Robotics laboratories want a hand that can shake hands with visitors, pick up a mug and feel whether a tomato is ripe. Rigid grippers are unpleasant to touch and damage soft objects. We need a soft pneumatic robotic hand: a right hand with four fingers and a thumb that curl under air, yield when pushed and straighten when vented. Each digit must report its own curl and a touch at its tip.

The hand goes on a five-axis laboratory arm in a dry room. The arm's mounting face runs along the hand's length, on the palm side. Valves, amplifiers and controller stay on the bench.

This is a mid-priced research product: cost matters, but less than function. The maker is a small prototype workshop with printers, a laser cutter, manual machine tools, casting and sewing benches. Outside firms offer machining, sheet metal, moulding and catalogue parts.

| Item | Target or limit |
|---|---|
| Volume | 5 hands a year |
| Payload | 0.35 kg, shared by five digits |
| Curl | At least 100° in every digit |
| Curling speed | 90°/s |
| Arm's hole line to middle fingertip | At most 220 mm |
| Width across the four knuckles | At most 90 mm |
| Width with the thumb open, hoses and cables aside | At most 160 mm |
| Mass | At most 350 g |
| Handshake | 50 N on the knuckles, from the back or the side; 40 N from a thumb on the back of the hand |
| Air | 180 kPa regulated, 200 kPa at the relief valve; 4 × 2.5 mm lines |
| Sensor supply | 5 V, at most 0.5 A |
| Arm interface | Two M5 threads 24 mm apart and two 4 mm dowel holes 44 mm apart, on one line |
| Service | A worn digit can be replaced without scrapping the hand |

---

**What a digit has to do**

The payload gives each digit 0.07 kg, or 0.69 N. The middle finger has the longest lever, 77 mm from where it starts to bend to its pad, so it needs 0.053 N·m, plus about 0.01 for its own weight. The handshake sizes the palm and its mount: 50 N at the middle of the knuckle bar is 4.3 N·m at the wrist mount, 86 mm behind.

Air in plain soft rubber doesn't make a finger. The silicone I want to touch people with has a shear stiffness of about 31 kPa, and 180 kPa would blow it up like a balloon. Pleated chambers are one way out, but they fill the section with air and leave little room for sensors. I choose a solid silicone rod with a 1 mm bore, held by a nylon sleeve. The sleeve is slit into 2.4 mm bands at 3 mm pitch and left uncut along the palm side. The bands stop the rod from growing fatter, the back stretches between them, the uncut strip keeps its length, and the digit curls.

The width follows from what lies side by side: 8.7 mm for the swollen bore, two 3 mm sensor legs, 1 mm of rubber outside each, 0.5 mm of fabric and 0.15 mm of skin on both sides. That makes 18 mm. Four such fingers at 19.5 mm pitch, with 2.25 mm beyond the outer ones, make an 81 mm knuckle bar. Digits of 22 mm with the same webs and margins would need 97 mm and break the 90 mm limit.

The air acts on 175 mm² inside the sleeve, 7 mm from the strip: 0.18 × 175 × 7 = 0.22 N·m. I estimate that at full curl the rubber itself takes 0.136 to 0.145 N·m. This leaves 0.077 N·m in thumb and index, 0.084 in the middle, 0.079 in the ring and 0.075 in the little finger. The payload alone asks 0.038, 0.043, 0.053, 0.047 and 0.034. A digit twice as stiff would need 0.27 N·m or more and never reach full curl, so the softness is a requirement as well as a comfort.

Full curl is 120° for the thumb, then 140, 150, 150 and 110°. That is about 3° per mm of slit length at most. There is no mechanical stop. The controller shuts the fill valve at full curl, because a free digit at 180 kPa would curl on and overstretch its bore. If the digit still curls further, as one may that slips out of a handshake with 180 kPa in it and its line, the controller opens the vent valve until the digit is back at full curl. How far it overshoots must be tried, since its air leaves through a 1 mm tube.

**Feeling curl and touch**

A printed bend sensor doesn't stretch, so it could lie only on the uncut strip. It would read curl but no touch, and a touch sensor at the tip would need wires that flex with every curl. I use rubber light guides instead: a 1 mm square core of clear polyurethane rubber in 3 mm silicone cladding. They dim when stretched, bent or pressed. Each is a U that turns in the fingertip, so LED and photodiode both sit at the root and no wire runs through the part that bends.

Position decides what each guide sees. The top one lies 10.2 mm from the strip's neutral plane and stretches by about half at full curl. The middle one lies beside the bore and feels pressure too. The bottom one lies outside the sleeve, only 0.85 mm from the neutral plane, so curl hardly stretches it. In the tip it is clipped to a stiff plate under 1.2 mm of skin, and reads touch. Fifteen LEDs at 20 mA take 0.3 A.

**Keeping the air in**

At 200 kPa the air pushes on each end of the sleeve with 0.2 × 175 = 35 N. Printed plates glued into the sleeve take this into the fabric. The root plate carries a gland round the air tube's mouth: the silicone lining is 1 mm thick as cast, and the 2.5 mm tube squeezes it to 0.75. The tube ends 7 mm before the first slit, where the bore can hardly swell. Its own thrust is 1 N, which silicone adhesive holds, backed by a small cable tie.

A diode plate behind the root backs the six optical packages and has their leads potted in it. Three posts carry the plugs' pull to the root plate. Their 1.1 mm pins stand in 1.6 mm holes, because two prints scatter, and a gap-filling epoxy takes up the play.

**Palm and wrist**

The palm is a hollow shell with five sockets at five angles. With the same walls, aluminium would add about 60 g, all the margin that I have under 350 g, and on a three-axis mill each socket would need its own set-up. I print it in resin, standing on its knuckle face. Its wall grows from 2.3 mm at the bar to 3.8 mm at the oval collar, toward the larger bending moment. The thumb's mouth is 41 mm behind the knuckles, 49° off the hand's axis and 24° toward the palm.

The back is a clear snap-in window, so the plugs can be reached and seen. A thumb pressing with 40 N puts up to 2.9 N·mm per mm on the lip at the knuckle bar, by estimate. The 0.65 mm left by the rebate would see 6 × 2.9 / 0.65² = 41 MPa, near the resin's breaking point of 45. I build the lip up to 1.5 mm, which gives 8 MPa.

Sixty wires and five tubes leave through the collar, so the mount can't close its end. An open acrylic plate is bonded round the collar, with a ring on it against a shoulder, and two M4 screws hold it to an aluminium angle on the arm. A flange printed with the palm would save the joint, but it would overhang the collar all round in the print and need supports. At the bolt line the 6 mm plate sees 6 × 4300 / (63 × 36) = 11 MPa; where the collar is bonded in, I expect nearer 19. The angle's arm leg has 61 mm left between its holes: 6 × 4900 / (61 × 9) = 54 MPa, well below the 170 MPa that 6063-T6 yields at. Two dowels place the hand and take 4900 / 44 = 111 N each from the sideways moment.

**Making five a year**

Twenty-five digits and seventy-five light guides a year suit printed moulds and hand pouring; steel tools would never pay. The guides are poured channel first, then core, then cap, in trays that already have the U. Each digit is cast straight round its sleeve, plates, guides and a wire that leaves the bore. The tip is a second pour. Printed inserts are baked and primed, or the silicone won't cure on them. Acrylic is laser-cut, and the plate annealed so that its edges don't craze. The angle is sawn stock, drilled and reamed.

LEDs, photodiodes, 2.54 mm housings, tubes, barbed reducers and screws are bought. Each digit is finished and tested for leaks and three signals on the bench. Its tube and wires then go through socket and collar, and its cuff is glued in with silicone adhesive, which a blade can cut again. A slotted silicone grommet is then laid round the harness and pressed into the collar, the window snaps in, and the reducers and air lines are pushed on.

**Against the brief**

The model below doesn't yet have the digits' service life, a lower full curl for the payload, the slot for one dowel or a blunt edge on the window's lip. The service life, and the trial of how far a digit overshoots while it vents, hold up its release, because visitors will hold these digits.

- Volume: met; every process suits five a year.
- Payload: to be tested. If the rubber stiffens as it stretches, only 0.03 to 0.05 N·m may remain at full curl, about what the load asks, but short of the middle finger's 0.063 with its own weight. The first digit must be measured. If a finger falls short, its full curl must come down toward 100°, where the rubber is stretched less; the measurement has to show how far, and the finger then closes less tightly round small things.
- Curl: 110° at the least by design; to be tested for the same reason.
- Speed: to be tested. The middle finger takes about 3.2 cm³ in 1.7 s, only some 2 m/s in a 1 mm tube, but the rubber alone sets the return. How straight a vented digit ends up must be measured with it.
- Hole line to middle fingertip: met, 194 mm of 220.
- Knuckles: met, 81 mm of 90. Open thumb: met, about 143 mm of 160.
- Mass: about 290 g by estimate; to be weighed.
- Handshake: to be tested. I expect about 15 MPa in the window's corners at the collar, against 30 that the resin springs back from, and about 3.5 mm of give at the knuckles.
- Air: the lines are met, as the reducers fit 4 × 2.5 mm. The thrusts are worked out at 200 kPa, but whether a digit holds that pressure is to be tested. Each band's weld then carries 5 N on 13 mm², and sample welds must be pulled apart to show what they bear.
- Sensor supply: met, 0.3 A of 0.5.
- Curl and touch sensing: provided in every digit; to be calibrated, for ripeness on hard and soft tomatoes.
- Arm interface: the pattern is met, with M5 clearance holes 24 mm apart and 4 mm dowel holes 44 mm apart on one line. The fit is not: an H7 hole leaves an m6 dowel 0.008 mm of play at most, so two round holes may not go over both. One must become a slot along the line before the angle is made.
- Digit replacement: met, by cutting the cuff's and the tube's adhesive and taking the connector off the ribbon and the reducer off the tube.
- Cost: not costed; bought parts, materials and bench hours must be priced before release.

The main trade-off is the bore. It swells from 1 mm to between 7 and 8 at full curl, by estimate, so a digit is a wearing part and its life is unknown. So that none bursts in a visitor's hand, sample digits must be cycled until they fail, each time held as in a handshake at 200 kPa and then let slip to full curl and past it, and every digit changed well before the earliest failure; this costs a few digits. The lip under the window's long edges also runs out thin and may print ragged. The window bears on its root, but the thin edge stays open until it is drawn blunt in the model.

design.py (build123d, millimetres) builds the pieces and their assembly, and ends with product, the parts list, where each made piece names the folder of its shop programs. Its other words: bodies: what moves as one, the first standing still; joins: how the copies of a body hold; joints: a tree, each at 0 in the pose drawn; couples: gears, screws, belts and cables; cables: drawn only; order: each copy with the way it comes from, and how far; show: about six seconds of the product at work; stands: false if it is held, hung or bolted down; mounted: what a wall, door or bench holds; slings: cloth or cord fast to two bodies; part_of: the larger machine; in_place: wound, tied or threaded where it sits; yearly: how many are made in a year; spec: the ratings, loads, sizes and flows of such a product; drives: what moves each axis; tools: tool points with their payload. Part 1 of 2:

FILE: design.py
"""Soft pneumatic right hand: five cast silicone digits with optical waveguides on a printed palm."""

import functools
import math

from build123d import *


# ---- Digit. Its frame: z from the root face toward the tip, y toward the flat palm face.
DIGIT_D = 18
DIGIT_R = DIGIT_D / 2
DIGIT_CORNER = 1
BORE_D = 1
BORE_SHORT = 7  # the bore ends blind so far before the sleeve does
SEAT_L = 10  # length that sits in the socket
ROOT_L = 14  # length before the first slit
TIP_L = 20
SEAM_H, SEAM_W = 0.15, 0.4  # the mould's seam round the fingertip
SEAM_SLIT = 2  # another runs round the root, so many bands beyond the first slit
SPIGOT_D, SPIGOT_L = 9, 10
BANDS = {"Thumb": 15, "Index": 17, "Middle": 22, "Ring": 19, "Little": 13}
HANDSHAKE = {"Thumb": 29, "Index": 30, "Middle": 21, "Ring": 24, "Little": 36}
FULL_CURL = {"Thumb": 120, "Index": 140, "Middle": 150, "Ring": 150, "Little": 110}  # about 3 degrees a mm of slit length at most

# ---- Sleeve of nylon fabric
FABRIC_T = 0.5
BAND_PITCH, BAND_W = 3, 2.4
SLIT_W = BAND_PITCH - BAND_W
BAND_SUNK = 0.15  # the silicone stands this far proud between the bands
SLEEVE_R = DIGIT_R - BAND_SUNK
SPINE_W, SPINE_Y = 4.5, 5.8  # from fold to fold of the uncut strip, and its face toward the palm
LAP_GAP = 0.04  # the end of each band laps 5.4 behind the strip, and is sealed to it there
LAP_DROP = FABRIC_T + LAP_GAP
SLEEVE_SLOPE = 30  # of the flanks, which pass between the middle and the bottom waveguide
SLEEVE_FOLD_R = 0.75  # inside
LAP_X = SPINE_W / 2 + LAP_DROP / math.tan(math.radians(SLEEVE_SLOPE))  # the strip's free edge
CUFF_Z = 1  # the unslit cuff runs the whole depth of the socket
NEUTRAL_Y = SPINE_Y - FABRIC_T / 2
LENGTH = {name: ROOT_L + bands * BAND_PITCH for name, bands in BANDS.items()}
SLITS = {name: bands - 1 for name, bands in BANDS.items()}  # the last two bands are one, round the end plate

# ---- Waveguides: x and y of the LED's leg, and the turn of its square
GUIDES = {"top": (3.35, -4.65, 45), "middle": (5.85, 0.35, 0), "bottom": (6.5, 6.4, 0)}
DIODES = [(kind, 1) for kind in reversed(GUIDES)] + [(kind, -1) for kind in GUIDES]
LAYERS = ("waveguide", "core", "cap")  # poured in this order
GUIDE_W, CORE_W = 3, 1
END_W, END_L, END_CORNER = 3.8, 6, 1.7  # enlarged ends
GRIPPED_W = 2.7  # the notches of the plates and the clip of the tip plate pinch a waveguide, and hold it in the mould
POCKET_GRIP = 0.4  # on the lens
LOOP_RUN = 1  # into the fingertip before the half turn
TOUCH_RUN, TOUCH_R, TOUCH_TILT = 6.5, 5, 35  # the bottom guide's way up behind the pad of the tip

# ---- Root plate and end plate shut the sleeve
BULKHEAD_T, BULKHEAD_PLAY, BULKHEAD_SKIN = 3, 0.05, 1  # thickness; glue line; silicone beyond the end plate
KEY_D, KEY_R, KEYS = 1.5, 3, 6  # holes through which the silicone keys, in the end plate
ROOT_KEYS = ((0, -4.1), (6.1, -2.7), (-6.1, -2.7))  # and in the root plate
GLAND_D, GLAND_BORE, GLAND_LIP, GLAND_FLARE = 5.6, 4, 1, 0.5  # the root plate's hub, which the silicone lines; the lip at its foot backs the lining

# ---- Diode plate
BACKING_T, BACKING_PLAY, NECK_D = 1.5, 0.3, 6.5  # thickness; play in the way behind the socket; hole for the spigot's neck
POSTS, POST_D = ((0, -6.5), (3.3, 2.9), (-3.3, 2.9)), 2  # their pins are glued in the root plate
PIN_HOLE, PIN_PLAY = 1.6, 0.5  # the play takes up the scatter of both prints and their primer, and a gap-filling epoxy fills it
LEAD_HOLE, FINE_LEAD_IN = 0.9, 0.3

# ---- Tip plate
PAD_SKIN, PAD_T, PAD_W = 1.2, 1, 10
PAD_FROM, PAD_TO = 10, 80  # degrees round the pad
PAD_KEY_X, PAD_KEYS = 2.8, (20, 45)  # two pairs of holes, at these degrees, tie the skin to the silicone under the pad
CLIP_WALL, CLIP_W, CLIP_GAP, STEM_T = 0.8, 2, 2, 1.5

# ---- T-1 (3 mm) optical packages, and 2.54 mm jumper housings
LENS_D, LENS_H, FLANGE_D, FLANGE_T = 3, 4.16, 3.8, 1
ROOT_PLATE_Z = FLANGE_T + END_L
LEAD_W, LEAD_PITCH = 0.5, 2.54
LEAD_L = (12.5, 11)  # the anode's lead is the longer
PLUG_L, PLUG_Z = 14, -6
CONTACT_W = 0.47  # spring contacts for leads of 0.4 to 0.55 close on them
WAYS = 12
POLAR_KEY = (3.8, 0.8, 8)  # the rib that keys a ribbon's connector
WIRE_D, WIRE_PITCH = 1.2, 1.27

# ---- Air
WORK_BAR, BAR = 1.8, 2  # at the regulator and at the relief valve
TUBE_D, TUBE_BORE = 2.5, BORE_D  # Shore A 60; stretched over a reducer it grips with 3.5 bar
TUBE_Z = ROOT_PLATE_Z  # its mouth lies in the gland, 7 behind the first slit, where the bore swells only to 1.2
TUBE_SEAT, TUBE_RAMP = 2, 1  # the gland's lining as cast, which the tube squeezes by a quarter, and its lead-in
SWOLLEN_D, SWOLLEN_BORE, SWOLLEN_RUN = 2.8, 1.5, 1  # its end, as it sits on the reducer
TUBE_PLAY = 0.1  # for silicone adhesive, in the spigot and in the grommet
LINE_D, LINE_BORE = 4, 2.5  # the bench's line
REDUCER_BORE, REDUCER_FLANGE_T, REDUCER_BARB_L, REDUCER_TIP = 1, 1, 2, 0.1
REDUCER_TAILS = ((-1, 6, 1.6, 1.9), (1, 6, 2.6, 3))  # side, length, shank and barb for hoses of 1/16 and 3/32 inch
TIE_W, TIE_T, TIE_Z, TIE_BITE = 1.8, 0.8, -3.7, 0.9  # it squeezes the spigot's wall by a quarter
TIE_HEAD = (3.3, 2.4, 3.2)

# ---- Palm. The hand's frame: z from the wrist face, y toward the palm side, x toward the little finger.
COLLAR_A, COLLAR_B, COLLAR_L = 31, 23, 22  # half axes of the oval
COLLAR_SPLITS = (30, 150, 190, 232, 308, 350, 390)  # where the six faces of the palm start on the oval
COLLAR_STEP = 0.6  # shoulder for the wrist ring
WALL, ROOT_WALL = 2.3, 3.8  # at the bar, and at the collar, where a handshake bends the palm most
BAR_Z, BAR_L = 78, 12
KNUCKLE_Z = BAR_Z + BAR_L
BAR_W, BAR_BACK_Y, BAR_PALM_Y = 81, -20, 5.5
FINGER_PITCH, FINGER_FAN = 19.5, 3
INNER_Y, OUTER_Y = -6, -5  # middle and ring; index and little finger
SEAT_PLAY = 0.05  # round a digit in its socket, which leaves a glue line of 0.2 on the cuff
LEDGE_BACK, LEDGE_PALM, LEDGE_W = 0.5, 1.5, 7  # shoulder behind each digit
PLUG_WAY, PLUG_PLAY = 8, 0.5  # cleared behind each finger, and round the plugs next to the wall
LEAD_IN = 0.4
GROMMET_Z, GROMMET_T, GROMMET_SQUEEZE = 1.5, 6, 0.5  # strain relief in the collar
BEAD_W, GROOVE_R = 2, 0.5  # its bead lies in a groove inside the wrist plate, which leaves the wall whole where the collar leaves the ring
SLOT_W = 0.9  # grips a ribbon
THUMB_AT = (-46.5, 8, 49)
THUMB_OUT, THUMB_LEAN, THUMB_ROLL = 49, 24, 35
BOSS = ((0, 1.1), (11, 2.2), (40, 0.4))  # depth behind the thumb's mouth, wall
BLEND = ((-0.3, 1.2), (0.3, 0.3), (1.2, -0.3), (-0.8, -0.8))  # round the boss's root, off the boss and off the palm: three points of the hollow face, and one under it
THUMB_WAY = ((SEAT_L, -LEDGE_BACK), (31, -0.8), (42, -4))  # depth, and how the way for the thumb's plugs and wires narrows
WINDOW_T, WINDOW_GAP, WINDOW_BED, WINDOW_LIP = 1.6, 0.25, 0.05, 1.5  # wall; play round it and under it; rebate
BAR_LIP_T = 1.5  # the lip under the window's end at the knuckle bar
WINDOW_Y = (-10.5, -14)  # its long edges at the collar and at the bar
WINDOW_R = 5  # its corners at the collar
# A barb on a springy arm at each side of the window catches under a rail of the palm
CATCH_Z, CATCH_L, CATCH_BITE, CATCH_PLAY = 49, 4, 0.6, 0.2
CATCH_RAMP, CATCH_HOLD = 20, 60  # lead-in and holding face, from the way in
ARM_L, ARM_T, ARM_H, STEM_L = 12, 1.2, 4.5, 4
RAIL_L, RAIL_PROUD, RAIL_H = 7, 0.4, 1.5
NOTCH_L, NOTCH_H = 10, 1.5  # for a fingernail, at the catch on the thumb's side

# ---- Wrist mount
PLATE_Z, PLATE_T, PLATE_RIM, PLATE_TAB_Y = -2, 6, 5, 45
PLATE_CORNER = 2
RING_Z, RING_T, RING_RIM = PLATE_Z + PLATE_T, 3, 3.5
BOND = 0.2  # epoxy gap round the collar; the epoxy wets the shoulder too, and is wiped to a fillet of R1 on the ring
ANGLE_LEG, ANGLE_T, ANGLE_L = 20, 3, 80  # stock angle 20 x 20 x 3
ANGLE_Y = 46  # its face on the arm, which the plate's edge stays clear of
BOLT_X, BOLT_Y, BOLT_HOLE, BOLT_L = 27, 34, 4.5, 16  # M4
# The angle lies with its whole leg on the arm's own tool plate: two M5 hold it, and two dowels ISO 2338 4 m6 place it
ARM_BOLT_X, ARM_HOLE, DOWEL_X, DOWEL_D, ARM_Z = 12, 5.5, 22, 4, 12
WASHER_D, WASHER_T, NUT_T, NUT_H = 12, 1, 3.2, 5

WRIST_HEIGHT, ARM_YAW, ARM_PITCH_DOWN, ARM_ROLL = 165, 50, 30, 30
HAND = Pos(Z=WRIST_HEIGHT) * Rot(Z=-ARM_YAW) * Rot(Y=90 + ARM_PITCH_DOWN) * Rot(Z=-ARM_ROLL)

# ---- Harness, in the hand's frame
COLOURS = ("#6b3a1e", "#d2281e", "#f07818", "#f2d21e", "#2e8b4a", "#2448b0", "#9a5cb4", "#8c8c8c", "#f0ece4", "#181818")  # rainbow ribbon
GATHER = {  # where a digit's wires have come together as a ribbon; from here it runs straight through the grommet
    "Thumb": (-10, -5, 11),
    "Index": (-12, -10.5, 26),
    "Middle": (1, -16, 30),
    "Ring": (12, -10.5, 30),
    "Little": (17, -5, 26),
}
DIPS, DIP_SPREAD = {"Index": (-24, -3, 48), "Little": (24, -3, 48)}, 0.65  # the outer fingers' wires close up there, and pass under the window's catches
RIBBONS = {  # the middle of each ribbon, from behind the wrist to its connector
    "Thumb": [(-19, 2, -13), (-34, 14, -19), (-42, 24, -30)],
    "Index": [(-23, -8, -14), (-35, 1, -24), (-36, 11, -36)],
    "Middle": [(14, -15, -15), (38, -10, -33), (54, 0, -58), (56, 12, -79)],
    "Ring": [(28, -9, -14), (49, -5, -24), (68, 3, -46), (77, 16, -64)],
    "Little": [(28, 0, -14), (50, 2, -18), (66, 13, -28), (72, 32, -40)],
}
TUBES = {  # x and y in the collar; y and z behind the wrist plate; x of the end
    "Thumb": (-10, 8, 9, -12, 58),
    "Index": (-4, 12, 13.5, -12, 68),
    "Middle": (2, 16, 21, -7, 92),
    "Ring": (8, 12, 13.5, -7.5, 76),
    "Little": (14, 8, 9, -7.5, 62),
}
TUBE_FLOOR = {"Thumb": (-13, 4, 20), "Index": (-14, 4, 42), "Middle": (-4, 5, 42), "Ring": (8, 3, 42), "Little": (22, 4, 44)}  # where they pass under the wires
LINE_SAG = [(125, 3, -7), (170, 7, -13), (215, 13, -24)]  # x, and how far the bundle has swung in y and z
LINE_SPREAD = (1.1, 1.1, 1.6)

FINGERS = {"Index": (-1.5, OUTER_Y), "Middle": (-0.5, INNER_Y), "Ring": (0.5, INNER_Y), "Little": (1.5, OUTER_Y)}
MOUTH = {name: Pos(k * FINGER_PITCH, y, KNUCKLE_Z) * Rot(Y=k * FINGER_FAN) for name, (k, y) in FINGERS.items()}
MOUTH["Thumb"] = Pos(THUMB_AT) * Rot(Z=-THUMB_LEAN) * Rot(Y=-THUMB_OUT) * Rot(Z=-THUMB_ROLL)
ROOT = {name: mouth * Pos(Z=-SEAT_L) for name, mouth in MOUTH.items()}
ON_FLOOR = (Align.CENTER, Align.CENTER, Align.MIN)


# ======================================================================== the digit's sections
def digit_section(grow=0.0):
    """Round back, flat palm face."""
    r = DIGIT_R + grow
    with BuildSketch() as section:
        with BuildLine():
            ThreePointArc((-r, 0), (0, -r), (r, 0))
            FilletPolyline((r, 0), (r, r), (-r, r), (-r, 0), radius=DIGIT_CORNER + grow)
        make_face()
    return section.sketch


def sleeve_side(inset=0.0, drop=0.0):
    """One side of the sleeve, so far under its outer face: from the round back to the flank, and up this to a flat that lies drop behind the strip."""
    slope, r = math.radians(SLEEVE_SLOPE), SLEEVE_R - inset
    x, y = SPINE_W / 2 + (SLEEVE_FOLD_R + FABRIC_T - inset) * math.tan(slope / 2), SPINE_Y - inset
    return [(r, 0), (r, y - (r - x) * math.tan(slope)), (x + drop / math.tan(slope), y - drop)]


def mirrored(points):
    return [(-x, y) for x, y in reversed(points)]


def sleeve_section(inset=0.0, drop=0.0):
    """What the sleeve's outer face encloses, or with FABRIC_T and LAP_DROP its inner face."""
    side = sleeve_side(inset, drop)
    with BuildSketch() as section:
        with BuildLine():
            ThreePointArc(side[0], (0, inset - SLEEVE_R), mirrored(side)[-1])
            FilletPolyline(*side, *mirrored(side), radius=SLEEVE_FOLD_R + FABRIC_T - inset)
        make_face()
    return section.sketch


def hoop_section():
    """The rolled fabric: from the strip's free edge once round to the end of a band."""
    ends = lambda inset: [(-LAP_X, SPINE_Y - inset), (SPINE_W / 2, SPINE_Y - LAP_DROP - inset)]
    with BuildSketch() as hoop:
        with BuildLine():
            for inset in (0, FABRIC_T):
                first, last, fold = sleeve_side(inset), mirrored(sleeve_side(inset, LAP_DROP)), SLEEVE_FOLD_R + FABRIC_T - inset
                FilletPolyline(*first, ends(inset)[0], radius=fold)
                ThreePointArc(first[0], (0, inset - SLEEVE_R), last[-1])
                FilletPolyline(ends(inset)[1], *last, radius=fold)
            for outer, inner in zip(ends(0), ends(FABRIC_T)):
                Line(outer, inner)
        make_face()
    return hoop.sketch


def lap_section(depth):
    """The strip, and so much of what lies behind it."""
    with BuildSketch() as lap:
        with Locations((SPINE_W / 2, SPINE_Y)):
            Rectangle(LAP_X + SPINE_W / 2, depth, align=Align.MAX)
    return lap.sketch


@functools.cache
def slits(name):
    """The gaps between the bands; they spare the strip."""
    with BuildPart() as gaps:
        with BuildSketch(*[Plane.XY.offset(ROOT_L + k * BAND_PITCH) for k in range(SLITS[name])]):
            Rectangle(2 * DIGIT_D, 2 * DIGIT_D)
            add(lap_section(FABRIC_T), mode=Mode.SUBTRACT)
        extrude(amount=SLIT_W)
    return gaps.part


def leg_place(kind, side):
    """The LED's leg (side 1) or the photodiode's (side -1)."""
    x, y, turn = GUIDES[kind]
    return Pos(side * x, y) * Rot(Z=side * turn)


def leg_section(kind, width, outward=0.0):
    """A square in each leg, drawn out so far toward its own -y."""
    with BuildSketch() as legs:
        with Locations(*[leg_place(kind, side) * Pos(Y=-outward / 2) for side in (1, -1)]):
            Rectangle(width, width + outward)
    return legs.sketch


def groove_section(kind, depth):
    """So much of the groove in each leg, from its floor on. It opens toward -y in all three waveguides, so that the core is poured level"""
    x, y, _ = GUIDES[kind]
    with BuildSketch() as grooves:
        with Locations((x, y + CORE_W / 2), (-x, y + CORE_W / 2)):
            Rectangle(CORE_W, depth, align=(Align.CENTER, Align.MAX))
    return grooves.sketch


def loop_place(kind):
    """Where a waveguide's half turn begins, in the fingertip's frame."""
    y = GUIDES[kind][1]
    if kind != "bottom":
        return Pos(Z=LOOP_RUN)
    return Pos(0, y - TOUCH_R, TOUCH_RUN) * Rot(X=TOUCH_TILT) * Pos(Y=TOUCH_R - y)


def loop_of(kind, legs):
    """The section of two legs, carried on into the fingertip and round the half turn."""
    y, place = GUIDES[kind][1], loop_place(kind)
    with BuildPart() as loop:
        extrude(legs, TOUCH_RUN if kind == "bottom" else LOOP_RUN)
        if kind == "bottom":
            revolve(legs.moved(Pos(Z=TOUCH_RUN)).faces(), Axis((0, y - TOUCH_R, TOUCH_RUN), (1, 0, 0)), TOUCH_TILT)
        revolve(legs.faces().sort_by(Axis.X)[-1].moved(place), Axis((0, y, 0), (0, -1, 0)).located(place), 180)
    return loop.part


@functools.cache
def guide_loop(kind):
    """The part of a waveguide that lies in the fingertip."""
    return loop_of(kind, leg_section(kind, GUIDE_W))


@functools.cache
def guide_body(kind, name):
    """A whole waveguide, with its enlarged ends."""
    with BuildPart() as guide:
        extrude(leg_section(kind, GUIDE_W).moved(Pos(Z=FLANGE_T)), LENGTH[name] - FLANGE_T)
        add(guide_loop(kind).moved(Pos(Z=LENGTH[name])))
        with BuildSketch(Plane.XY.offset(FLANGE_T)):
            with Locations(leg_place(kind, 1), leg_place(kind, -1)):
                RectangleRounded(END_W, END_W, END_CORNER)
        extrude(amount=END_L)
    return guide.part


@functools.cache
def guide_groove(kind, name, depth=END_W):
    """The channel's groove from lens to lens."""
    start, legs = FLANGE_T + LENS_H, groove_section(kind, depth)
    with BuildPart() as groove:
        extrude(legs.moved(Pos(Z=start)), LENGTH[name] - start)
        add(loop_of(kind, legs).moved(Pos(Z=LENGTH[name])))
    return groove.part


def apex_place(kind):
    """The middle of a waveguide's half turn, in the fingertip's frame."""
    x, y, _ = GUIDES[kind]
    return loop_place(kind) * Pos(0, y, x)


def lens_pockets(kind):
    """For the T-1 packages."""
    x, y, _ = GUIDES[kind]
    with BuildPart() as pockets:
        with Locations((x, y, FLANGE_T), (-x, y, FLANGE_T)):
            Cylinder((LENS_D - POCKET_GRIP) / 2, LENS_H, align=ON_FLOOR)
    return pockets.part


def diode_place(kind, side):
    """An LED (side 1) or photodiode (side -1) in the digit's frame; its leads stand round the spigot."""
    x, y, turn = GUIDES[kind]
    return Pos(side * x, y) * Rot(Z=side * (90 - turn))


def plug_place(kind, side):
    return diode_place(kind, side) * Pos(Z=PLUG_Z)


ROOT_PLATE_AT = Pos(Z=ROOT_PLATE_Z)  # on the shoulders of the waveguides
END_PLATE_AT = {name: Pos(Z=length - BULKHEAD_SKIN - BULKHEAD_T) for name, length in LENGTH.items()}


# ======================================================================== pieces of a digit
@functools.cache
def make_diode():
    """LED or photodiode in a T-1 package; flange on z = 0."""
    with BuildPart() as diode:
        Cylinder(FLANGE_D / 2, FLANGE_T, align=ON_FLOOR)
        with BuildSketch(Plane.XZ):
            with BuildLine():
                r, top = LENS_D / 2, FLANGE_T + LENS_H
                Polyline((0, top), (0, FLANGE_T), (r, FLANGE_T), (r, top - r))
                RadiusArc((r, top - r), (0, top), -r)
            make_face()
        revolve(axis=Axis.Z)
        for side, length in zip((1, -1), LEAD_L):
            with BuildSketch():
                with Locations((side * LEAD_PITCH / 2, 0)):
                    Rectangle(LEAD_W, LEAD_W)
            extrude(amount=-length)
    return diode.part


@functools.cache
def make_waveguide(kind, name):
    """The channel of light-absorbing cladding, with a pocket for a lens at each end."""
    with BuildPart() as channel:
        add(guide_body(kind, name))
        add(guide_groove(kind, name), mode=Mode.SUBTRACT)
        add(lens_pockets(kind), mode=Mode.SUBTRACT)
    return channel.part


@functools.cache
def make_core(kind, name):
    """Clear polyurethane rubber, poured into the floor of the channel,"""
    with BuildPart() as core:
        add(guide_groove(kind, name, CORE_W))
    return core.part


@functools.cache
def make_cap(kind, name):
    """More cladding, poured over the cured core; it fills the channel."""
    with BuildPart() as cap:
        add(guide_groove(kind, name))
        add(guide_body(kind, name), mode=Mode.INTERSECT)
        add(make_core(kind, name), mode=Mode.SUBTRACT)
    return cap.part


@functools.cache
def make_sleeve(name):
    """A slit rectangle, rolled up. The bands lap behind the uncut strip on the palm side, and one stroke of a sealing bar welds them all: 5 N on 13 mm2 each at the relief valve."""
    with BuildPart() as sleeve:
        extrude(hoop_section().moved(Pos(Z=CUFF_Z)), LENGTH[name] - CUFF_Z, dir=(0, 0, 1))
        add(slits(name), mode=Mode.SUBTRACT)
    return sleeve.part


@functools.cache
def sleeve_room(name):
    """The sleeve, and the shallow grooves above its bands on the back and sides."""
    outer, inner, fabric, lap = sleeve_section(), sleeve_section(FABRIC_T, LAP_DROP), hoop_section(), lap_section(FABRIC_T + LAP_DROP)
    side = outer.edges().filter_by(Axis.Y)[0].length
    with BuildPart() as room:
        with BuildSketch(Plane.XY.offset(CUFF_Z)):
            with Locations((0, side + 2 * FABRIC_T)):
                Rectangle(DIGIT_D + 2, DIGIT_D, align=(Align.CENTER, Align.MAX))
            add(inner, mode=Mode.SUBTRACT)
            add([fabric, lap])
        extrude(amount=LENGTH[name] - CUFF_Z)
        add(slits(name), mode=Mode.SUBTRACT)
    return room.part


@functools.cache
def end_blank(play, drop):
    """A plate that fills the sleeve."""
    with BuildPart() as plate:
        extrude(sleeve_section(FABRIC_T + play, drop), BULKHEAD_T, dir=(0, 0, 1))
        with PolarLocations(KEY_R, KEYS):
            Hole(KEY_D / 2)
    return plate.part


@functools.cache
def root_blank(play, drop):
    """A plate that fills the sleeve, with the gland behind it."""
    with BuildPart() as plate:
        extrude(sleeve_section(FABRIC_T + play, drop), BULKHEAD_T, dir=(0, 0, 1))
        with Locations((0, 0, -END_L)):
            Cylinder(GLAND_D / 2, END_L, align=ON_FLOOR)
        with Locations((0, 0, BULKHEAD_T)):
            CounterBoreHole((TUBE_D + TUBE_PLAY) / 2, GLAND_BORE / 2, BULKHEAD_T + END_L - GLAND_LIP)
        fillet(plate.faces().sort_by(Axis.Z)[-1].inner_wires()[0].edges(), GLAND_FLARE)
        chamfer(plate.faces().sort_by(Axis.Z)[0].inner_wires()[0].edges(), FINE_LEAD_IN)
        with Locations(*ROOT_KEYS):
            Hole(KEY_D / 2)
    return plate.part


def leg_notches():
    """For the legs of the top and the middle waveguide, open to the rim."""
    x, y, _ = GUIDES["middle"]
    with BuildSketch() as notches:
        add(leg_section("top", GRIPPED_W, GRIPPED_W))
        with Locations((x + GRIPPED_W / 2, y), (-x - GRIPPED_W / 2, y)):
            Rectangle(2 * GRIPPED_W, GRIPPED_W)
    return notches.sketch


def make_root_plate():
    """Glued in the cuff. It takes the air's thrust, 35 N at the relief valve, off the root and into the fabric, and spaces the waveguides in the mould.
    Its gland keeps the silicone round the tube's mouth from swelling, so that the air presses it onto the tube."""
    with BuildPart() as plate:
        add(root_blank(BULKHEAD_PLAY, LAP_DROP))
        extrude(leg_notches(), BULKHEAD_T, dir=(0, 0, 1), mode=Mode.SUBTRACT)
        with Locations(*POSTS):
            Hole(PIN_HOLE / 2)
    return plate.part


def make_end_plate():
    """Glued in the last band. It keeps the air's thrust out of the fingertip."""
    with BuildPart() as plate:
        add(end_blank(BULKHEAD_PLAY, LAP_DROP))
        extrude(leg_notches(), BULKHEAD_T, dir=(0, 0, 1), mode=Mode.SUBTRACT)
    return plate.part


def lead_places():
    return [diode_place(*diode) * Pos(X=side * LEAD_PITCH / 2) for diode in DIODES for side in (1, -1)]


@functools.cache
def make_diode_plate():
    """It backs the flanges of a digit's six diodes, whose leads are potted in its holes with epoxy. Three posts take the pull of the plugs, 2 N each, to the root plate."""
    r = DIGIT_R - LEDGE_BACK - BACKING_PLAY
    with BuildPart() as plate:
        with BuildSketch() as outline:
            Circle(r)
            Rectangle(2 * r, DIGIT_R - BACKING_PLAY, align=(Align.CENTER, Align.MIN))
            fillet(outline.vertices().group_by(Axis.Y)[-1], DIGIT_CORNER)
            with Locations((0, DIGIT_R)):
                Rectangle(LEDGE_W + 2 * BACKING_PLAY, 2 * (LEDGE_PALM + BACKING_PLAY), mode=Mode.SUBTRACT)
            Circle(NECK_D / 2, mode=Mode.SUBTRACT)
        extrude(amount=BACKING_T, dir=(0, 0, -1))
        with Locations(*lead_places()):
            CounterSinkHole(LEAD_HOLE / 2, LEAD_HOLE / 2 + FINE_LEAD_IN, counter_sink_angle=90)
        with Locations(*POSTS):
            Cylinder(POST_D / 2, ROOT_PLATE_Z, align=ON_FLOOR)
            Cylinder((PIN_HOLE - PIN_PLAY) / 2, ROOT_PLATE_Z + BULKHEAD_T, align=ON_FLOOR)
        chamfer(plate.edges().group_by(Axis.Z)[-1], FINE_LEAD_IN)
    return plate.part


@functools.cache
def air_bore(name):
    """What the core wire and its ferrule leave: the tube's way through the spigot, its seat with a shoulder to stop on, and the blind bore with a round end."""
    r, seat, way, lip, end = BORE_D / 2, TUBE_SEAT / 2, (TUBE_D + TUBE_PLAY) / 2, FLANGE_T + GLAND_LIP, LENGTH[name] - BORE_SHORT
    with BuildPart() as bore:
        with BuildSketch(Plane.XZ):
            with BuildLine():
                Polyline((0, end), (0, -SPIGOT_L), (way, -SPIGOT_L), (way, lip), (seat, lip + TUBE_RAMP), (seat, TUBE_Z), (r, TUBE_Z), (r, end - r))
                RadiusArc((r, end - r), (0, end), -r)
            make_face()
        revolve(axis=Axis.Z)
    return bore.part


@functools.cache
def digit_blank(name):
    with BuildPart() as blank:
        extrude(digit_section(), LENGTH[name], dir=(0, 0, 1))
        extrude(digit_section(SEAM_H).moved(Pos(Z=ROOT_L + SEAM_SLIT * BAND_PITCH)), SLIT_W, dir=(0, 0, 1))
        with Locations((0, 0, -SPIGOT_L)):
            Cylinder(SPIGOT_D / 2, SPIGOT_L, align=ON_FLOOR)
    return blank.part


def plates_room(name):
    """The three plates with their glue, which fills the notches behind the waveguides too."""
    return [root_blank(0, 0).moved(ROOT_PLATE_AT) + make_diode_plate(), end_blank(0, 0).moved(END_PLATE_AT[name])]


@functools.cache
def make_actuator(name):
    """Soft silicone, cast round the sleeve with its plates, the legs of three waveguides with their diodes, and a wire."""
    with BuildPart() as digit:
        add(digit_blank(name))
        add(air_bore(name), mode=Mode.SUBTRACT)
        with Locations(*[diode_place(kind, side) for kind, side in DIODES]):
            Cylinder(FLANGE_D / 2, FLANGE_T, align=ON_FLOOR, mode=Mode.SUBTRACT)
        add([guide_body(kind, name) for kind in GUIDES], mode=Mode.SUBTRACT)
        add(plates_room(name), mode=Mode.SUBTRACT)
        add(sleeve_room(name), mode=Mode.SUBTRACT)
    return digit.part


@functools.cache
def tip_blank():
    """Round in plan and on the pad, square at the nail; a fine seam runs round it where the rounding begins."""
    with BuildPart() as blank:
        extrude(digit_section(), TIP_L)
        with BuildSketch(Plane.XZ):
            with Locations((0, TIP_L - DIGIT_R)):
                Circle(DIGIT_R)
                Rectangle(DIGIT_D, TIP_L, align=(Align.CENTER, Align.MAX))
        extrude(amount=DIGIT_D, both=True, mode=Mode.INTERSECT)
        with BuildSketch(Plane.YZ):
            with Locations((0, TIP_L - DIGIT_R)):
                Circle(DIGIT_R)
                Rectangle(DIGIT_D, TIP_L, align=(Align.CENTER, Align.MAX))
            Rectangle(DIGIT_D, TIP_L, align=(Align.MAX, Align.MIN))
        extrude(amount=DIGIT_D, both=True, mode=Mode.INTERSECT)
        extrude(digit_section(SEAM_H).moved(Pos(Z=TIP_L - DIGIT_R - 2 * SEAM_W)), SEAM_W, dir=(0, 0, 1))
    return blank.part


@functools.cache
def make_tip_plate():
    """A stiff pad under the skin; its stem and clip pass a touch on to the bottom waveguide."""
    outer, centre = DIGIT_R - PAD_SKIN, (0, TIP_L - DIGIT_R)
    apex = Plane(apex_place("bottom") * Plane.YZ.location)
    with BuildPart() as plate:
        with BuildSketch(Plane.YZ):
            with Locations(centre):
                SlotArc(Edge.make_circle(outer - PAD_T / 2, start_angle=PAD_FROM, end_angle=PAD_TO), PAD_T)
        extrude(amount=PAD_W / 2, both=True)
        with Locations(*[Pos(side * PAD_KEY_X, *centre) * Rot(X=angle - 90) for side in (1, -1) for angle in PAD_KEYS]):
            Cylinder(KEY_D / 2, DIGIT_R, align=ON_FLOOR, mode=Mode.SUBTRACT)
        with BuildSketch(apex):
            Rectangle(GUIDE_W + 2 * CLIP_WALL, GUIDE_W + 2 * CLIP_WALL)
            Rectangle(DIGIT_R, STEM_T, align=(Align.MIN, Align.CENTER))
            Rectangle(DIGIT_R, CLIP_GAP, align=(Align.MAX, Align.CENTER), mode=Mode.SUBTRACT)
        extrude(amount=CLIP_W / 2, both=True)
        for plane in (Plane.XZ, Plane.YZ):
            with BuildSketch(plane):
                with Locations(centre):
                    Circle(outer)
            extrude(amount=DIGIT_D, both=True, mode=Mode.INTERSECT)
        add(loop_of("bottom", leg_section("bottom", GRIPPED_W)), mode=Mode.SUBTRACT)
    return plate.part


@functools.cache
def make_fingertip():
    """Fuses with the actuator, and holds the loops and the tip plate."""
    with BuildPart() as tip:
        add(tip_blank())
        for kind in GUIDES:
            add(guide_loop(kind), mode=Mode.SUBTRACT)
        add(make_tip_plate(), mode=Mode.SUBTRACT)
    return tip.part


def make_housing(columns, rows, keyed=False):
    """Crimp housing of 2.54 mm pitch with its contacts; the mating face is on z = 0, the wires leave toward -z."""
    with BuildPart() as housing:
        with BuildSketch():
            Rectangle(columns * LEAD_PITCH, rows * LEAD_PITCH)
        extrude(amount=-PLUG_L)
        with BuildSketch():
            with GridLocations(LEAD_PITCH, LEAD_PITCH, columns, rows):
                Rectangle(CONTACT_W, CONTACT_W)
        extrude(amount=-PLUG_L / 2, mode=Mode.SUBTRACT)
        with BuildSketch(Plane.XY.offset(-PLUG_L)):
            with GridLocations(LEAD_PITCH, LEAD_PITCH, columns, rows):
                Rectangle(1.7, 1.7)  # wire entries
        extrude(amount=1, mode=Mode.SUBTRACT)
        if keyed:
            with Locations((0, rows * LEAD_PITCH / 2)):
                Box(*POLAR_KEY, align=(Align.CENTER, Align.MIN, Align.MAX))
    return housing.part


def make_tie():
    """Drawn shut round the spigot, tail cut off."""
    r = SPIGOT_D / 2 - TIE_BITE
    with BuildPart() as tie:
        Cylinder(r + TIE_T, TIE_W)
        with Locations((0, -r)):
            Box(*TIE_HEAD, align=(Align.CENTER, Align.MAX, Align.CENTER))
        Cylinder(r, TIE_HEAD[2], mode=Mode.SUBTRACT)
    return tie.part


def make_reducer():
    """Barbed hose joiner along z; its flange stands on z = 0."""
    with BuildPart() as reducer:
        Cylinder(LINE_D / 2, REDUCER_FLANGE_T, align=ON_FLOOR)
        for side, length, shank, barb in REDUCER_TAILS:
            with BuildSketch(Plane.XZ):
                with Locations((0, max(side, 0) * REDUCER_FLANGE_T)):
                    neck, end = side * (length - REDUCER_BARB_L), side * length
                    Polygon((0, 0), (shank / 2, 0), (shank / 2, neck), (barb / 2, neck), (shank / 2 - REDUCER_TIP, end), (0, end), align=None)
            revolve(axis=Axis.Z)
        Hole(REDUCER_BORE / 2)
    return reducer.part


# ======================================================================== palm, window and grommet
def collar_wire(inset):
    return Wire([Edge.make_ellipse(COLLAR_A - inset, COLLAR_B - inset, Plane.XY.offset(COLLAR_L), a, b) for a, b in zip(COLLAR_SPLITS, COLLAR_SPLITS[1:])])


def bar_wire(inset):
    """Flat on the palm side; the back is an arch that runs into two corners round the outer fingers."""
    x = 1.5 * FINGER_PITCH
    corner = BAR_W / 2 - x
    lean = 2 * math.atan((OUTER_Y - corner - BAR_BACK_Y) / x)
    r, y = corner - inset, BAR_PALM_Y - inset
    rim = lambda side, angle: (side * (x + r * math.sin(angle)), OUTER_Y - r * math.cos(angle), BAR_Z)
    foot = lambda side: (side * (x + r), y, BAR_Z)
    return Wire([
        Edge.make_line(foot(1), foot(-1)),
        Edge.make_line(foot(-1), rim(-1, math.pi / 2)),
        Edge.make_three_point_arc(rim(-1, math.pi / 2), rim(-1, math.pi / 4), rim(-1, lean)),
        Edge.make_three_point_arc(rim(-1, lean), (0, BAR_BACK_Y + inset, BAR_Z), rim(1, lean)),
        Edge.make_three_point_arc(rim(1, lean), rim(1, math.pi / 4), rim(1, math.pi / 2)),
        Edge.make_line(rim(1, math.pi / 2), foot(1)),
    ])


@functools.cache
def palm_loft(inset, root_inset=None):
    """The palm between collar and knuckle bar, so far under its skin; at the collar that may be further."""
    return Solid.make_loft([collar_wire(root_inset or inset), bar_wire(inset)], ruled=True)


def boss_sections(grow=0.0):
    return [digit_section(wall + grow).moved(MOUTH["Thumb"] * Pos(Z=-depth)) for depth, wall in BOSS]


def boss_foot(grow, lift, count=48):
    """The line in which the thumb's boss, so much fatter, meets the skin of palm and collar, so much higher."""
    skin = (palm_loft(-lift) + Solid.extrude(Face(collar_wire(-lift)), (0, 0, -COLLAR_L))).shell()
    rims, points = [section.wire() for section in boss_sections(grow)], []
    for k in range(count):
        line = [rim @ (k / count) for rim in rims]
        hits = [hit for a, b in zip(line, line[1:]) for hit, _ in skin.find_intersection_points(Axis(a, b - a)) if (hit - a).dot(b - hit) >= 0]
        points.append(hits[0])
    return Wire([Edge.make_spline(points, periodic=True, parameters=list(range(count + 1)))])


@functools.cache
def boss_blend():
    """The hollow blend between boss and palm."""
    high, middle, low, under = (boss_foot(*point) for point in BLEND)
    shells = [Shell.make_loft(lines) for lines in ((high, middle, low), (low, under), (under, high))]
    return Solid(Shell([face for shell in shells for face in shell.faces()]))


def back_of_hand(margin):
    """All that lies above the window's long edges, less a margin all round."""
    (y0, y1), z0, z1 = WINDOW_Y, COLLAR_L + margin, BAR_Z - margin
    with BuildPart() as zone:
        with BuildSketch(Plane.YZ) as outline:
            Polygon((y0 - margin, z0), (y1 - margin, z1), (-2 * COLLAR_B, z1), (-2 * COLLAR_B, z0), align=None)
            fillet(outline.vertices().sort_by(Axis.X)[-1], WINDOW_R - margin)
        extrude(amount=BAR_W, both=True)
    return zone.part


def way_section(grow):
    """The way for a digit's spigot and plugs: round the back and in the middle of the palm side it leaves a shoulder."""
    with BuildSketch() as way:
        Circle(DIGIT_R + grow)
        Rectangle(2 * DIGIT_D, DIGIT_D, align=(Align.CENTER, Align.MIN))
        with Locations((0, DIGIT_R)):
            Rectangle(LEDGE_W, 2 * LEDGE_PALM, mode=Mode.SUBTRACT)
        add(digit_section(SEAT_PLAY), mode=Mode.INTERSECT)
    return way.sketch


def socket(name):
    """A digit's seat, the shoulder that it stops on, and the way behind; the mouth is on z = 0."""
    with BuildPart() as room:
        extrude(digit_section(SEAT_PLAY).moved(Pos(Z=-SEAT_L)), SEAT_L + 1, dir=(0, 0, 1))
        if name == "Thumb":
            loft([way_section(grow).moved(Pos(Z=-depth)) for depth, grow in THUMB_WAY], ruled=True)
        else:
            extrude(way_section(-LEDGE_BACK).moved(Pos(Z=-SEAT_L)), PLUG_WAY, dir=(0, 0, -1))
    return room.part


def window_edge(margin, body, side, z):
    """Where the long edge of back_of_hand(margin) meets the palm's skin or its hollow."""
    y = WINDOW_Y[0] + (z - COLLAR_L - margin) / (BAR_Z - COLLAR_L - 2 * margin) * (WINDOW_Y[1] - WINDOW_Y[0]) - margin
    hits = body.shell().find_intersection_points(Axis((0, y, z), (1, 0, 0)))
    return max((point for point, _ in hits), key=lambda point: side * point.X)


@functools.cache
def catch_plane():
    """Across the lip of the opening, at the catch on the little finger's side: x outward, y the window's way in, z along the lip."""
    first, middle, last = (window_edge(WINDOW_LIP, palm_loft(WALL, ROOT_WALL), 1, CATCH_Z + z) for z in (-ARM_L, 0, CATCH_L))
    return Plane(middle, Axis.Y.direction.cross(last - first), last - first)


@functools.cache
def catch_rails():
    """Each has a lead-in above and a holding face below, and runs out into the wall."""
    ramp, hold = (math.tan(math.radians(angle)) for angle in (CATCH_RAMP, CATCH_HOLD))
    with BuildPart() as rails:
        with BuildSketch(catch_plane()):
            Polygon((0, 0), (2 * WALL, 0), (2 * WALL, RAIL_H + (2 * WALL + RAIL_PROUD) / hold), (-RAIL_PROUD, RAIL_H), (-RAIL_PROUD, RAIL_PROUD / ramp), align=None)
        extrude(amount=RAIL_L / 2, both=True)
        mirror(about=Plane.YZ)
        add(palm_loft(WALL - LEAD_IN), mode=Mode.INTERSECT)
    return rails.part


def bar_lip():
    """The window is almost flat at the knuckle bar, so the lip there takes most of a thumb's push."""
    with BuildPart() as lip:
        extrude(Face(bar_wire(WINDOW_T / 2), [bar_wire(WINDOW_T + WINDOW_BED + BAR_LIP_T)]), WINDOW_LIP, dir=(0, 0, -1))
        add(back_of_hand(0), mode=Mode.INTERSECT)
    return lip.part


def nail_notch():
    """It lays the window's edge bare."""
    first, last = (window_edge(0, palm_loft(0), -1, CATCH_Z + z) for z in (-NOTCH_L / 2, NOTCH_L / 2))
    with BuildPart() as notch:
        with BuildSketch(Plane((first + last) / 2, last - first, (last - first).cross(Axis.Y.direction))):
            SlotOverall(NOTCH_L, 2 * NOTCH_H)
        extrude(amount=2 * WALL, both=True)
        add(palm_loft(WINDOW_T - LEAD_IN), mode=Mode.SUBTRACT)
    return notch.part


@functools.cache
def make_palm():
    """The wall grows toward the wrist; the opening has round corners there, and its frame runs unbroken past the thumb's boss. 50 N on a knuckle gives 15 MPa in those corners, half of what the resin springs back from."""
    with BuildPart() as rebate:
        add(back_of_hand(0))
        add(palm_loft(WINDOW_T + WINDOW_BED), mode=Mode.SUBTRACT)
    with BuildPart() as groove:
        with BuildSketch(Plane.XY.offset(GROMMET_Z)):
            Ellipse(COLLAR_A - WALL, COLLAR_B - WALL)
        extrude(amount=BEAD_W)
        fillet(groove.edges().filter_by(GeomType.ELLIPSE), GROOVE_R)
    with BuildPart() as palm:
        # collar, with a step for ring and plate
        with BuildSketch():
            Ellipse(COLLAR_A - COLLAR_STEP, COLLAR_B - COLLAR_STEP)
        extrude(amount=RING_Z + RING_T)
        chamfer(palm.edges().group_by(Axis.Z)[0], LEAD_IN)
        with BuildSketch(Plane.XY.offset(RING_Z + RING_T)):
            Ellipse(COLLAR_A, COLLAR_B)
        extrude(amount=COLLAR_L - RING_Z - RING_T)
        # palm, knuckle bar and thumb boss
        add(palm_loft(0))
        extrude(Face(bar_wire(0)), BAR_L, dir=(0, 0, 1))
        loft(boss_sections(), ruled=True)
        add(boss_blend())
        # hollow, open at the wrist, with a groove for the grommet's bead
        add(palm_loft(WALL, ROOT_WALL), mode=Mode.SUBTRACT)
        with BuildSketch():
            Ellipse(COLLAR_A - ROOT_WALL, COLLAR_B - ROOT_WALL)
        extrude(amount=COLLAR_L, mode=Mode.SUBTRACT)
        add(groove.part, mode=Mode.SUBTRACT)
        # window opening with its rebate, catch rails, lip at the bar and nail notch
        add(catch_rails())
        add(bar_lip())
        add(rebate.part, mode=Mode.SUBTRACT)
        add(nail_notch(), mode=Mode.SUBTRACT)
        add(back_of_hand(WINDOW_LIP), mode=Mode.SUBTRACT)
        # sockets
        for name, mouth in MOUTH.items():
            add(socket(name).moved(mouth), mode=Mode.SUBTRACT)
        knuckles = palm.faces().filter_by(Plane.XY).sort_by(Axis.Z)[-1]
        chamfer(knuckles.edges(), LEAD_IN)
        thumb = palm.faces().filter_by(Plane(MOUTH["Thumb"])).sort_by(Axis.Z.located(MOUTH["Thumb"]))[-1]
        chamfer(thumb.inner_wires()[0].edges(), LEAD_IN)
        # room for the plugs that lie next to the wall
        with Locations(*[root * plug_place(kind, side) * Pos(Z=-PLUG_L / 2) for name, root in ROOT.items() for kind, side in DIODES if name in FINGERS or kind == "bottom"]):
            Box(2 * LEAD_PITCH + 2 * PLUG_PLAY, LEAD_PITCH + 2 * PLUG_PLAY, PLUG_L + 2 * PLUG_PLAY, mode=Mode.SUBTRACT)
    return palm.part

@functools.cache
def make_window():
    """The clear back of the hand. The arms of its two catches give with about 1.5 N, long before its arch spreads; a fingernail in the notch lifts it out."""
    ramp, hold = (math.tan(math.radians(angle)) for angle in (CATCH_RAMP, CATCH_HOLD))
    face, reach, top = -RAIL_PROUD - CATCH_PLAY, CATCH_BITE + CATCH_PLAY, RAIL_H - CATCH_PLAY / hold + WINDOW_BED
    nose = top + reach / hold
    foot = nose + reach / ramp
    root = catch_plane().offset(-ARM_L - STEM_L)
    with BuildPart() as catches:
        with BuildSketch(root):
            with Locations((face, foot)):
                Rectangle(ARM_T, ARM_H, align=Align.MAX)
        extrude(amount=STEM_L + ARM_L + CATCH_L / 2)
        with BuildSketch(root):
            with Locations((face, foot)):
                Rectangle(2 * ARM_T, ARM_L, align=Align.MAX)
        extrude(amount=STEM_L)
        with BuildSketch(catch_plane()):
            Polygon((face, top), (face + reach, nose), (face, foot), align=None)
        extrude(amount=CATCH_L / 2, both=True)
        mirror(about=Plane.YZ)
        add(palm_loft(WINDOW_T / 2), mode=Mode.INTERSECT)
    with BuildPart() as window:
        add(palm_loft(0))
        add(back_of_hand(WINDOW_GAP), mode=Mode.INTERSECT)
        add(palm_loft(WINDOW_T), mode=Mode.SUBTRACT)
        add(catches.part)
    return window.part


def make_grommet():
    """Every slot and hole is open to the rim, so that it is laid round the finished harness. It grips the ribbons, and the air tubes are bonded in it with silicone adhesive."""
    a, b = COLLAR_A - WALL + GROMMET_SQUEEZE, COLLAR_B - WALL + GROMMET_SQUEEZE
    with BuildPart() as grommet:
        # body, and the bead at its outer end
        with BuildSketch():
            Ellipse(COLLAR_A - ROOT_WALL + GROMMET_SQUEEZE, COLLAR_B - ROOT_WALL + GROMMET_SQUEEZE)
        extrude(amount=GROMMET_T)
        with BuildSketch():
            Ellipse(a, b)
        extrude(amount=BEAD_W)
        # slots for the ribbons, holes for the tubes
        with BuildSketch():
            for x, y, _ in GATHER.values():
                with Locations((x + math.copysign(a - WAYS * WIRE_PITCH / 2, x), y)):
                    SlotOverall(2 * a, SLOT_W)
            with Locations(*[(x, y) for x, y, *_ in TUBES.values()]):
                Circle((TUBE_D + TUBE_PLAY) / 2)
                Rectangle(SLOT_W, b, align=(Align.CENTER, Align.MIN))
        extrude(amount=GROMMET_T, mode=Mode.SUBTRACT)
    return grommet.part


# ======================================================================== wrist mount
WRIST_HOLE = (COLLAR_A - COLLAR_STEP + BOND, COLLAR_B - COLLAR_STEP + BOND)


def make_wrist_plate():
    """Cast acrylic, annealed after cutting, so that its edges don't craze."""
    with BuildPart() as plate:
        with BuildSketch() as outline:
            Ellipse(COLLAR_A + PLATE_RIM, COLLAR_B + PLATE_RIM)
            Rectangle(2 * (COLLAR_A + PLATE_RIM), PLATE_TAB_Y, align=(Align.CENTER, Align.MIN))
            fillet(outline.vertices().group_by(Axis.Y)[-1], PLATE_CORNER)
            Ellipse(*WRIST_HOLE, mode=Mode.SUBTRACT)
            with Locations((BOLT_X, BOLT_Y), (-BOLT_X, BOLT_Y)):
                Circle(BOLT_HOLE / 2, mode=Mode.SUBTRACT)
        extrude(amount=PLATE_T)
    return plate.part


def make_wrist_ring():
    with BuildPart() as ring:
        with BuildSketch():
            Ellipse(COLLAR_A + RING_RIM, COLLAR_B + RING_RIM)
            Ellipse(*WRIST_HOLE, mode=Mode.SUBTRACT)
        extrude(amount=RING_T)
    return ring.part


def make_bracket():
    """Angle along x with its corner on the axis: the leg along y goes to the arm, the leg along z to the wrist plate."""
    with BuildPart() as bracket:
        with BuildSketch(Plane.YZ):
            Rectangle(ANGLE_LEG, ANGLE_T, align=Align.MIN)
            Rectangle(ANGLE_T, ANGLE_LEG, align=Align.MIN)
        extrude(amount=ANGLE_L / 2, both=True)
        with Locations(Plane.XZ):
            with Locations((BOLT_X, ANGLE_Y - BOLT_Y), (-BOLT_X, ANGLE_Y - BOLT_Y)):
                Hole(BOLT_HOLE / 2)
        with Locations((ARM_BOLT_X, ARM_Z), (-ARM_BOLT_X, ARM_Z)):
            Hole(ARM_HOLE / 2)
        with Locations((DOWEL_X, ARM_Z), (-DOWEL_X, ARM_Z)):
            Hole(DOWEL_D / 2)  # reamed H7
    return bracket.part


def make_screw():
    """ISO 4762 M4."""
    with BuildPart() as screw:
        Cylinder(3.5, 4, align=ON_FLOOR)
        chamfer(screw.edges().sort_by(Axis.Z)[-1], 0.4)
        with BuildSketch():
            Circle(2)
        extrude(amount=-BOLT_L)
        chamfer(screw.edges().sort_by(Axis.Z)[0], 0.45)
        with BuildSketch(Plane.XY.offset(4)):
            RegularPolygon(1.5, 6, major_radius=False)
        extrude(amount=-2.2, mode=Mode.SUBTRACT)
    return screw.part


def make_nut():
    """ISO 10511 M4, with a nylon insert; it bears on z = 0."""
    with BuildPart() as nut:
        Cylinder(4.05, NUT_T, align=ON_FLOOR)
        chamfer(nut.edges().filter_by(GeomType.CIRCLE), 0.5)
        with BuildSketch():
            RegularPolygon(3.5, 6, major_radius=False)
        extrude(amount=NUT_T, mode=Mode.INTERSECT)
        with Locations((0, 0, NUT_T)):
            Cone(3.3, 2.8, NUT_H - NUT_T, align=ON_FLOOR)
        Hole(2)
    return nut.part


def make_washer():
    """ISO 7093 M4: 1 N m on the screw presses the acrylic with 13 MPa."""
    with BuildPart() as washer:
        Cylinder(WASHER_D / 2, WASHER_T, align=ON_FLOOR)
        Hole(2.15)
    return washer.part


# ======================================================================== tubes and cables
def heading(place):
    return Plane(place).z_dir


def tube_end(name):
    _, _, y, z, x = TUBES[name]
    return Vector(x, y, z)


def make_air_tube(name):
    """From the gland along the floor of the palm, through the collar and out on the little finger's side."""
    x, y, out_y, out_z, _ = TUBES[name]
    seat, clear = (ROOT[name] * Pos(Z=z) for z in (TUBE_Z, PLUG_Z - PLUG_L))
    back, out = -heading(ROOT[name]), Vector(COLLAR_A + PLATE_RIM, out_y, out_z)
    gripped, wrist, level = Vector(x, y, GROMMET_Z + GROMMET_T), Vector(x, y, 0), Vector(x - out_z, y, out_z)
    swell = REDUCER_TAILS[0][1] + SWOLLEN_RUN
    with BuildPart() as tube:
        with BuildLine() as path:
            Line(seat.position, clear.position)
            Spline(clear.position, TUBE_FLOOR[name], gripped, tangents=[back, (0, 0, -1)])
            Line(gripped, wrist)
            TangentArc(wrist, level, tangent=(0, 0, -1))
            Spline(level, out, tangents=[(1, 0, 0), (1, 0, 0)])
            Line(out, tube_end(name) - Vector(X=swell))
        with BuildSketch(Plane(seat)):
            Circle(TUBE_D / 2)
            Circle(TUBE_BORE / 2, mode=Mode.SUBTRACT)
        sweep(path=path.wire())
        with BuildSketch(Plane(tube_end(name))):
            inner, outer = ([(0, d / 2), (SWOLLEN_RUN - swell, d / 2), (-swell, free / 2)] for d, free in ((SWOLLEN_BORE, TUBE_BORE), (SWOLLEN_D, TUBE_D)))
            Polygon(*outer, *reversed(inner), align=None)
        revolve(axis=Axis(tube_end(name), (1, 0, 0)))
    return tube.part


@functools.cache
def ribbon_places(name):
    """Frames along a ribbon: z its way, x across it from the first wire to the last."""
    x, y, z = GATHER[name]
    points = [Vector(p) for p in ((x, y, z), (x, y, 0), *RIBBONS[name])]
    runs = [(b - a).normalized() for a, b in zip(points, points[1:])]
    ways = [runs[0], runs[0], *[(a + b).normalized() for a, b in zip(runs[1:], runs[2:])], runs[-1]]
    across, places = Vector(-1, 0, 0), []
    for point, way in zip(points, ways):
        across = (across - way * across.dot(way)).normalized()
        places.append(Location(Plane(point, across, way)))
    return places


def stop(place, way=1):
    world = HAND * place
    return ["palm", [round(v, 2) for v in world.position], [round(v, 3) for v in heading(world) * way]]


def wire(name, k):
    """Wire k of a digit's ribbon, from its contact behind the knuckles to its connector, which is tied to the arm."""
    *run, end = ribbon_places(name)
    contact = ROOT[name] * plug_place(*DIODES[k // 2]) * Pos((0.5 - k % 2) * LEAD_PITCH, 0, -PLUG_L)
    pin = end * Pos((k // 2 - (WAYS / 2 - 1) / 2) * LEAD_PITCH, (k % 2 - 0.5) * LEAD_PITCH)
    lane = Pos(X=(k - (WAYS - 1) / 2) * WIRE_PITCH)
    off = contact.position - (ROOT[name] * Pos(Z=PLUG_Z - PLUG_L)).position
    dip = [stop(Location(Plane(Vector(DIPS[name]) + off * DIP_SPREAD, z_dir=run[0].position - contact.position + off)))] if name in DIPS else []
    return {"d": WIRE_D, "finish": COLOURS[k % len(COLOURS)] + " plastic", "through": [stop(contact, -1), *dip, *[stop(place * lane) for place in run], stop(pin)]}


def line_points(name):
    middle = sum((tube_end(n) for n in TUBES), Vector()) / len(TUBES)
    off = tube_end(name) - middle
    return [Vector(x, middle.Y + y + off.Y * spread, middle.Z + z + off.Z * spread) for (x, y, z), spread in zip(LINE_SAG, LINE_SPREAD)]


def make_air_line(name):
    """It hangs free toward the valves on the bench, and is drawn only part of the way."""
    start, points = tube_end(name) + Vector(X=REDUCER_FLANGE_T), line_points(name)
    level = Vector(max(x for *_, x in TUBES.values()) + 8, start.Y, start.Z)
    with BuildPart() as line:
        with BuildLine() as path:
            Line(start, level)
            Spline(level, *points, tangents=[(1, 0, 0), points[-1] - points[-2]])
        with BuildSketch(Plane(start, z_dir=(1, 0, 0))):
            Circle(LINE_D / 2)
            Circle(LINE_BORE / 2, mode=Mode.SUBTRACT)
        sweep(path=path.wire())
    return line.part


# ======================================================================== assembly
AT = {name: HAND * root for name, root in ROOT.items()}
TIP_AT = {name: AT[name] * Pos(Z=LENGTH[name]) for name in BANDS}
BRACKET_AT = HAND * Location(Plane((0, ANGLE_Y, PLATE_Z), (-1, 0, 0), (0, -1, 0)))
# Each bolt's frame lies under its head: the thumb's side goes in from the front, the other from behind. The washers lie on the acrylic.
WASHERS = [HAND * Pos(side * BOLT_X, BOLT_Y, PLATE_Z + PLATE_T) for side in (-1, 1)]
GRIP = WASHER_T + PLATE_T + ANGLE_T
BOLTS = [WASHERS[0] * Pos(Z=WASHER_T), WASHERS[1] * Pos(Z=WASHER_T - GRIP) * Rot(X=180)]

if __name__ == "__main__":
    diode, plug, connector = make_diode(), make_housing(2, 1), make_housing(WAYS // 2, 2, keyed=True)
    root_plate, end_plate = make_root_plate(), make_end_plate()
    tie, reducer, screw, nut, washer = make_tie(), make_reducer(), make_screw(), make_nut(), make_washer()
    assembly = Compound(children=[
        HAND * make_palm(),  # Palm-1
        HAND * make_window(),  # Window-1
        HAND * Pos(Z=RING_Z) * make_wrist_ring(),  # Wrist ring-1
        HAND * Pos(Z=PLATE_Z) * make_wrist_plate(),  # Wrist plate-1
        BRACKET_AT * make_bracket(),  # Bracket-1
        HAND * Pos(Z=GROMMET_Z) * make_grommet(),  # Grommet-1
        *[place * washer for place in WASHERS],  # Washer
        *[bolt * screw for bolt in BOLTS],  # Screw
        *[bolt * Pos(Z=-GRIP) * Rot(X=180) * nut for bolt in BOLTS],  # Nut
        AT["Thumb"] * make_actuator("Thumb"),  # Thumb actuator-1
        AT["Thumb"] * make_sleeve("Thumb"),  # Thumb sleeve-1
        AT["Thumb"] * make_waveguide("top", "Thumb"),  # Thumb top waveguide-1
        AT["Thumb"] * make_core("top", "Thumb"),  # Thumb top core-1
        AT["Thumb"] * make_cap("top", "Thumb"),  # Thumb top cap-1
        AT["Thumb"] * make_waveguide("middle", "Thumb"),  # Thumb middle waveguide-1
        AT["Thumb"] * make_core("middle", "Thumb"),  # Thumb middle core-1
        AT["Thumb"] * make_cap("middle", "Thumb"),  # Thumb middle cap-1
        AT["Thumb"] * make_waveguide("bottom", "Thumb"),  # Thumb bottom waveguide-1
        AT["Thumb"] * make_core("bottom", "Thumb"),  # Thumb bottom core-1
        AT["Thumb"] * make_cap("bottom", "Thumb"),  # Thumb bottom cap-1
        HAND * make_air_tube("Thumb"),  # Thumb air tube-1
        HAND * make_air_line("Thumb"),  # Thumb air line-1
        AT["Index"] * make_actuator("Index"),  # Index actuator-1
        AT["Index"] * make_sleeve("Index"),  # Index sleeve-1
        AT["Index"] * make_waveguide("top", "Index"),  # Index top waveguide-1
        AT["Index"] * make_core("top", "Index"),  # Index top core-1
        AT["Index"] * make_cap("top", "Index"),  # Index top cap-1
        AT["Index"] * make_waveguide("middle", "Index"),  # Index middle waveguide-1
        AT["Index"] * make_core("middle", "Index"),  # Index middle core-1
        AT["Index"] * make_cap("middle", "Index"),  # Index middle cap-1
        AT["Index"] * make_waveguide("bottom", "Index"),  # Index bottom waveguide-1
        AT["Index"] * make_core("bottom", "Index"),  # Index bottom core-1
        AT["Index"] * make_cap("bottom", "Index"),  # Index bottom cap-1
        HAND * make_air_tube("Index"),  # Index air tube-1
        HAND * make_air_line("Index"),  # Index air line-1
        AT["Middle"] * make_actuator("Middle"),  # Middle actuator-1
        AT["Middle"] * make_sleeve("Middle"),  # Middle sleeve-1
        AT["Middle"] * make_waveguide("top", "Middle"),  # Middle top waveguide-1
        AT["Middle"] * make_core("top", "Middle"),  # Middle top core-1
        AT["Middle"] * make_cap("top", "Middle"),  # Middle top cap-1
        AT["Middle"] * make_waveguide("middle", "Middle"),  # Middle middle waveguide-1
        AT["Middle"] * make_core("middle", "Middle"),  # Middle middle core-1
        AT["Middle"] * make_cap("middle", "Middle"),  # Middle middle cap-1
        AT["Middle"] * make_waveguide("bottom", "Middle"),  # Middle bottom waveguide-1
        AT["Middle"] * make_core("bottom", "Middle"),  # Middle bottom core-1
        AT["Middle"] * make_cap("bottom", "Middle"),  # Middle bottom cap-1
        HAND * make_air_tube("Middle"),  # Middle air tube-1
        HAND * make_air_line("Middle"),  # Middle air line-1
        AT["Ring"] * make_actuator("Ring"),  # Ring actuator-1
        AT["Ring"] * make_sleeve("Ring"),  # Ring sleeve-1
        AT["Ring"] * make_waveguide("top", "Ring"),  # Ring top waveguide-1
        AT["Ring"] * make_core("top", "Ring"),  # Ring top core-1
        AT["Ring"] * make_cap("top", "Ring"),  # Ring top cap-1
        AT["Ring"] * make_waveguide("middle", "Ring"),  # Ring middle waveguide-1
        AT["Ring"] * make_core("middle", "Ring"),  # Ring middle core-1
        AT["Ring"] * make_cap("middle", "Ring"),  # Ring middle cap-1
        AT["Ring"] * make_waveguide("bottom", "Ring"),  # Ring bottom waveguide-1
        AT["Ring"] * make_core("bottom", "Ring"),  # Ring bottom core-1
        AT["Ring"] * make_cap("bottom", "Ring"),  # Ring bottom cap-1
        HAND * make_air_tube("Ring"),  # Ring air tube-1
        HAND * make_air_line("Ring"),  # Ring air line-1
        AT["Little"] * make_actuator("Little"),  # Little actuator-1
        AT["Little"] * make_sleeve("Little"),  # Little sleeve-1
        AT["Little"] * make_waveguide("top", "Little"),  # Little top waveguide-1
        AT["Little"] * make_core("top", "Little"),  # Little top core-1
        AT["Little"] * make_cap("top", "Little"),  # Little top cap-1
        AT["Little"] * make_waveguide("middle", "Little"),  # Little middle waveguide-1
        AT["Little"] * make_core("middle", "Little"),  # Little middle core-1
        AT["Little"] * make_cap("middle", "Little"),  # Little middle cap-1
        AT["Little"] * make_waveguide("bottom", "Little"),  # Little bottom waveguide-1
        AT["Little"] * make_core("bottom", "Little"),  # Little bottom core-1
        AT["Little"] * make_cap("bottom", "Little"),  # Little bottom cap-1
        HAND * make_air_tube("Little"),  # Little air tube-1
        HAND * make_air_line("Little"),  # Little air line-1
        *[AT[name] * ROOT_PLATE_AT * root_plate for name in BANDS],  # Root plate
        *[AT[name] * END_PLATE_AT[name] * end_plate for name in BANDS],  # End plate
        *[AT[name] * make_diode_plate() for name in BANDS],  # Diode plate
        *[TIP_AT[name] * make_fingertip() for name in BANDS],  # Fingertip
        *[TIP_AT[name] * make_tip_plate() for name in BANDS],  # Tip plate
        *[AT[name] * diode_place(kind, 1) * diode for name in BANDS for kind in GUIDES],  # LED
        *[AT[name] * diode_place(kind, -1) * diode for name in BANDS for kind in GUIDES],  # Photodiode
        *[AT[name] * plug_place(kind, 1) * plug for name in BANDS for kind in GUIDES],  # LED plug
        *[AT[name] * plug_place(kind, -1) * plug for name in BANDS for kind in GUIDES],  # Photodiode plug
        *[AT[name] * Pos(Z=TIE_Z) * tie for name in BANDS],  # Cable tie
        *[HAND * Pos(tube_end(name)) * Rot(Y=90) * reducer for name in BANDS],  # Reducer
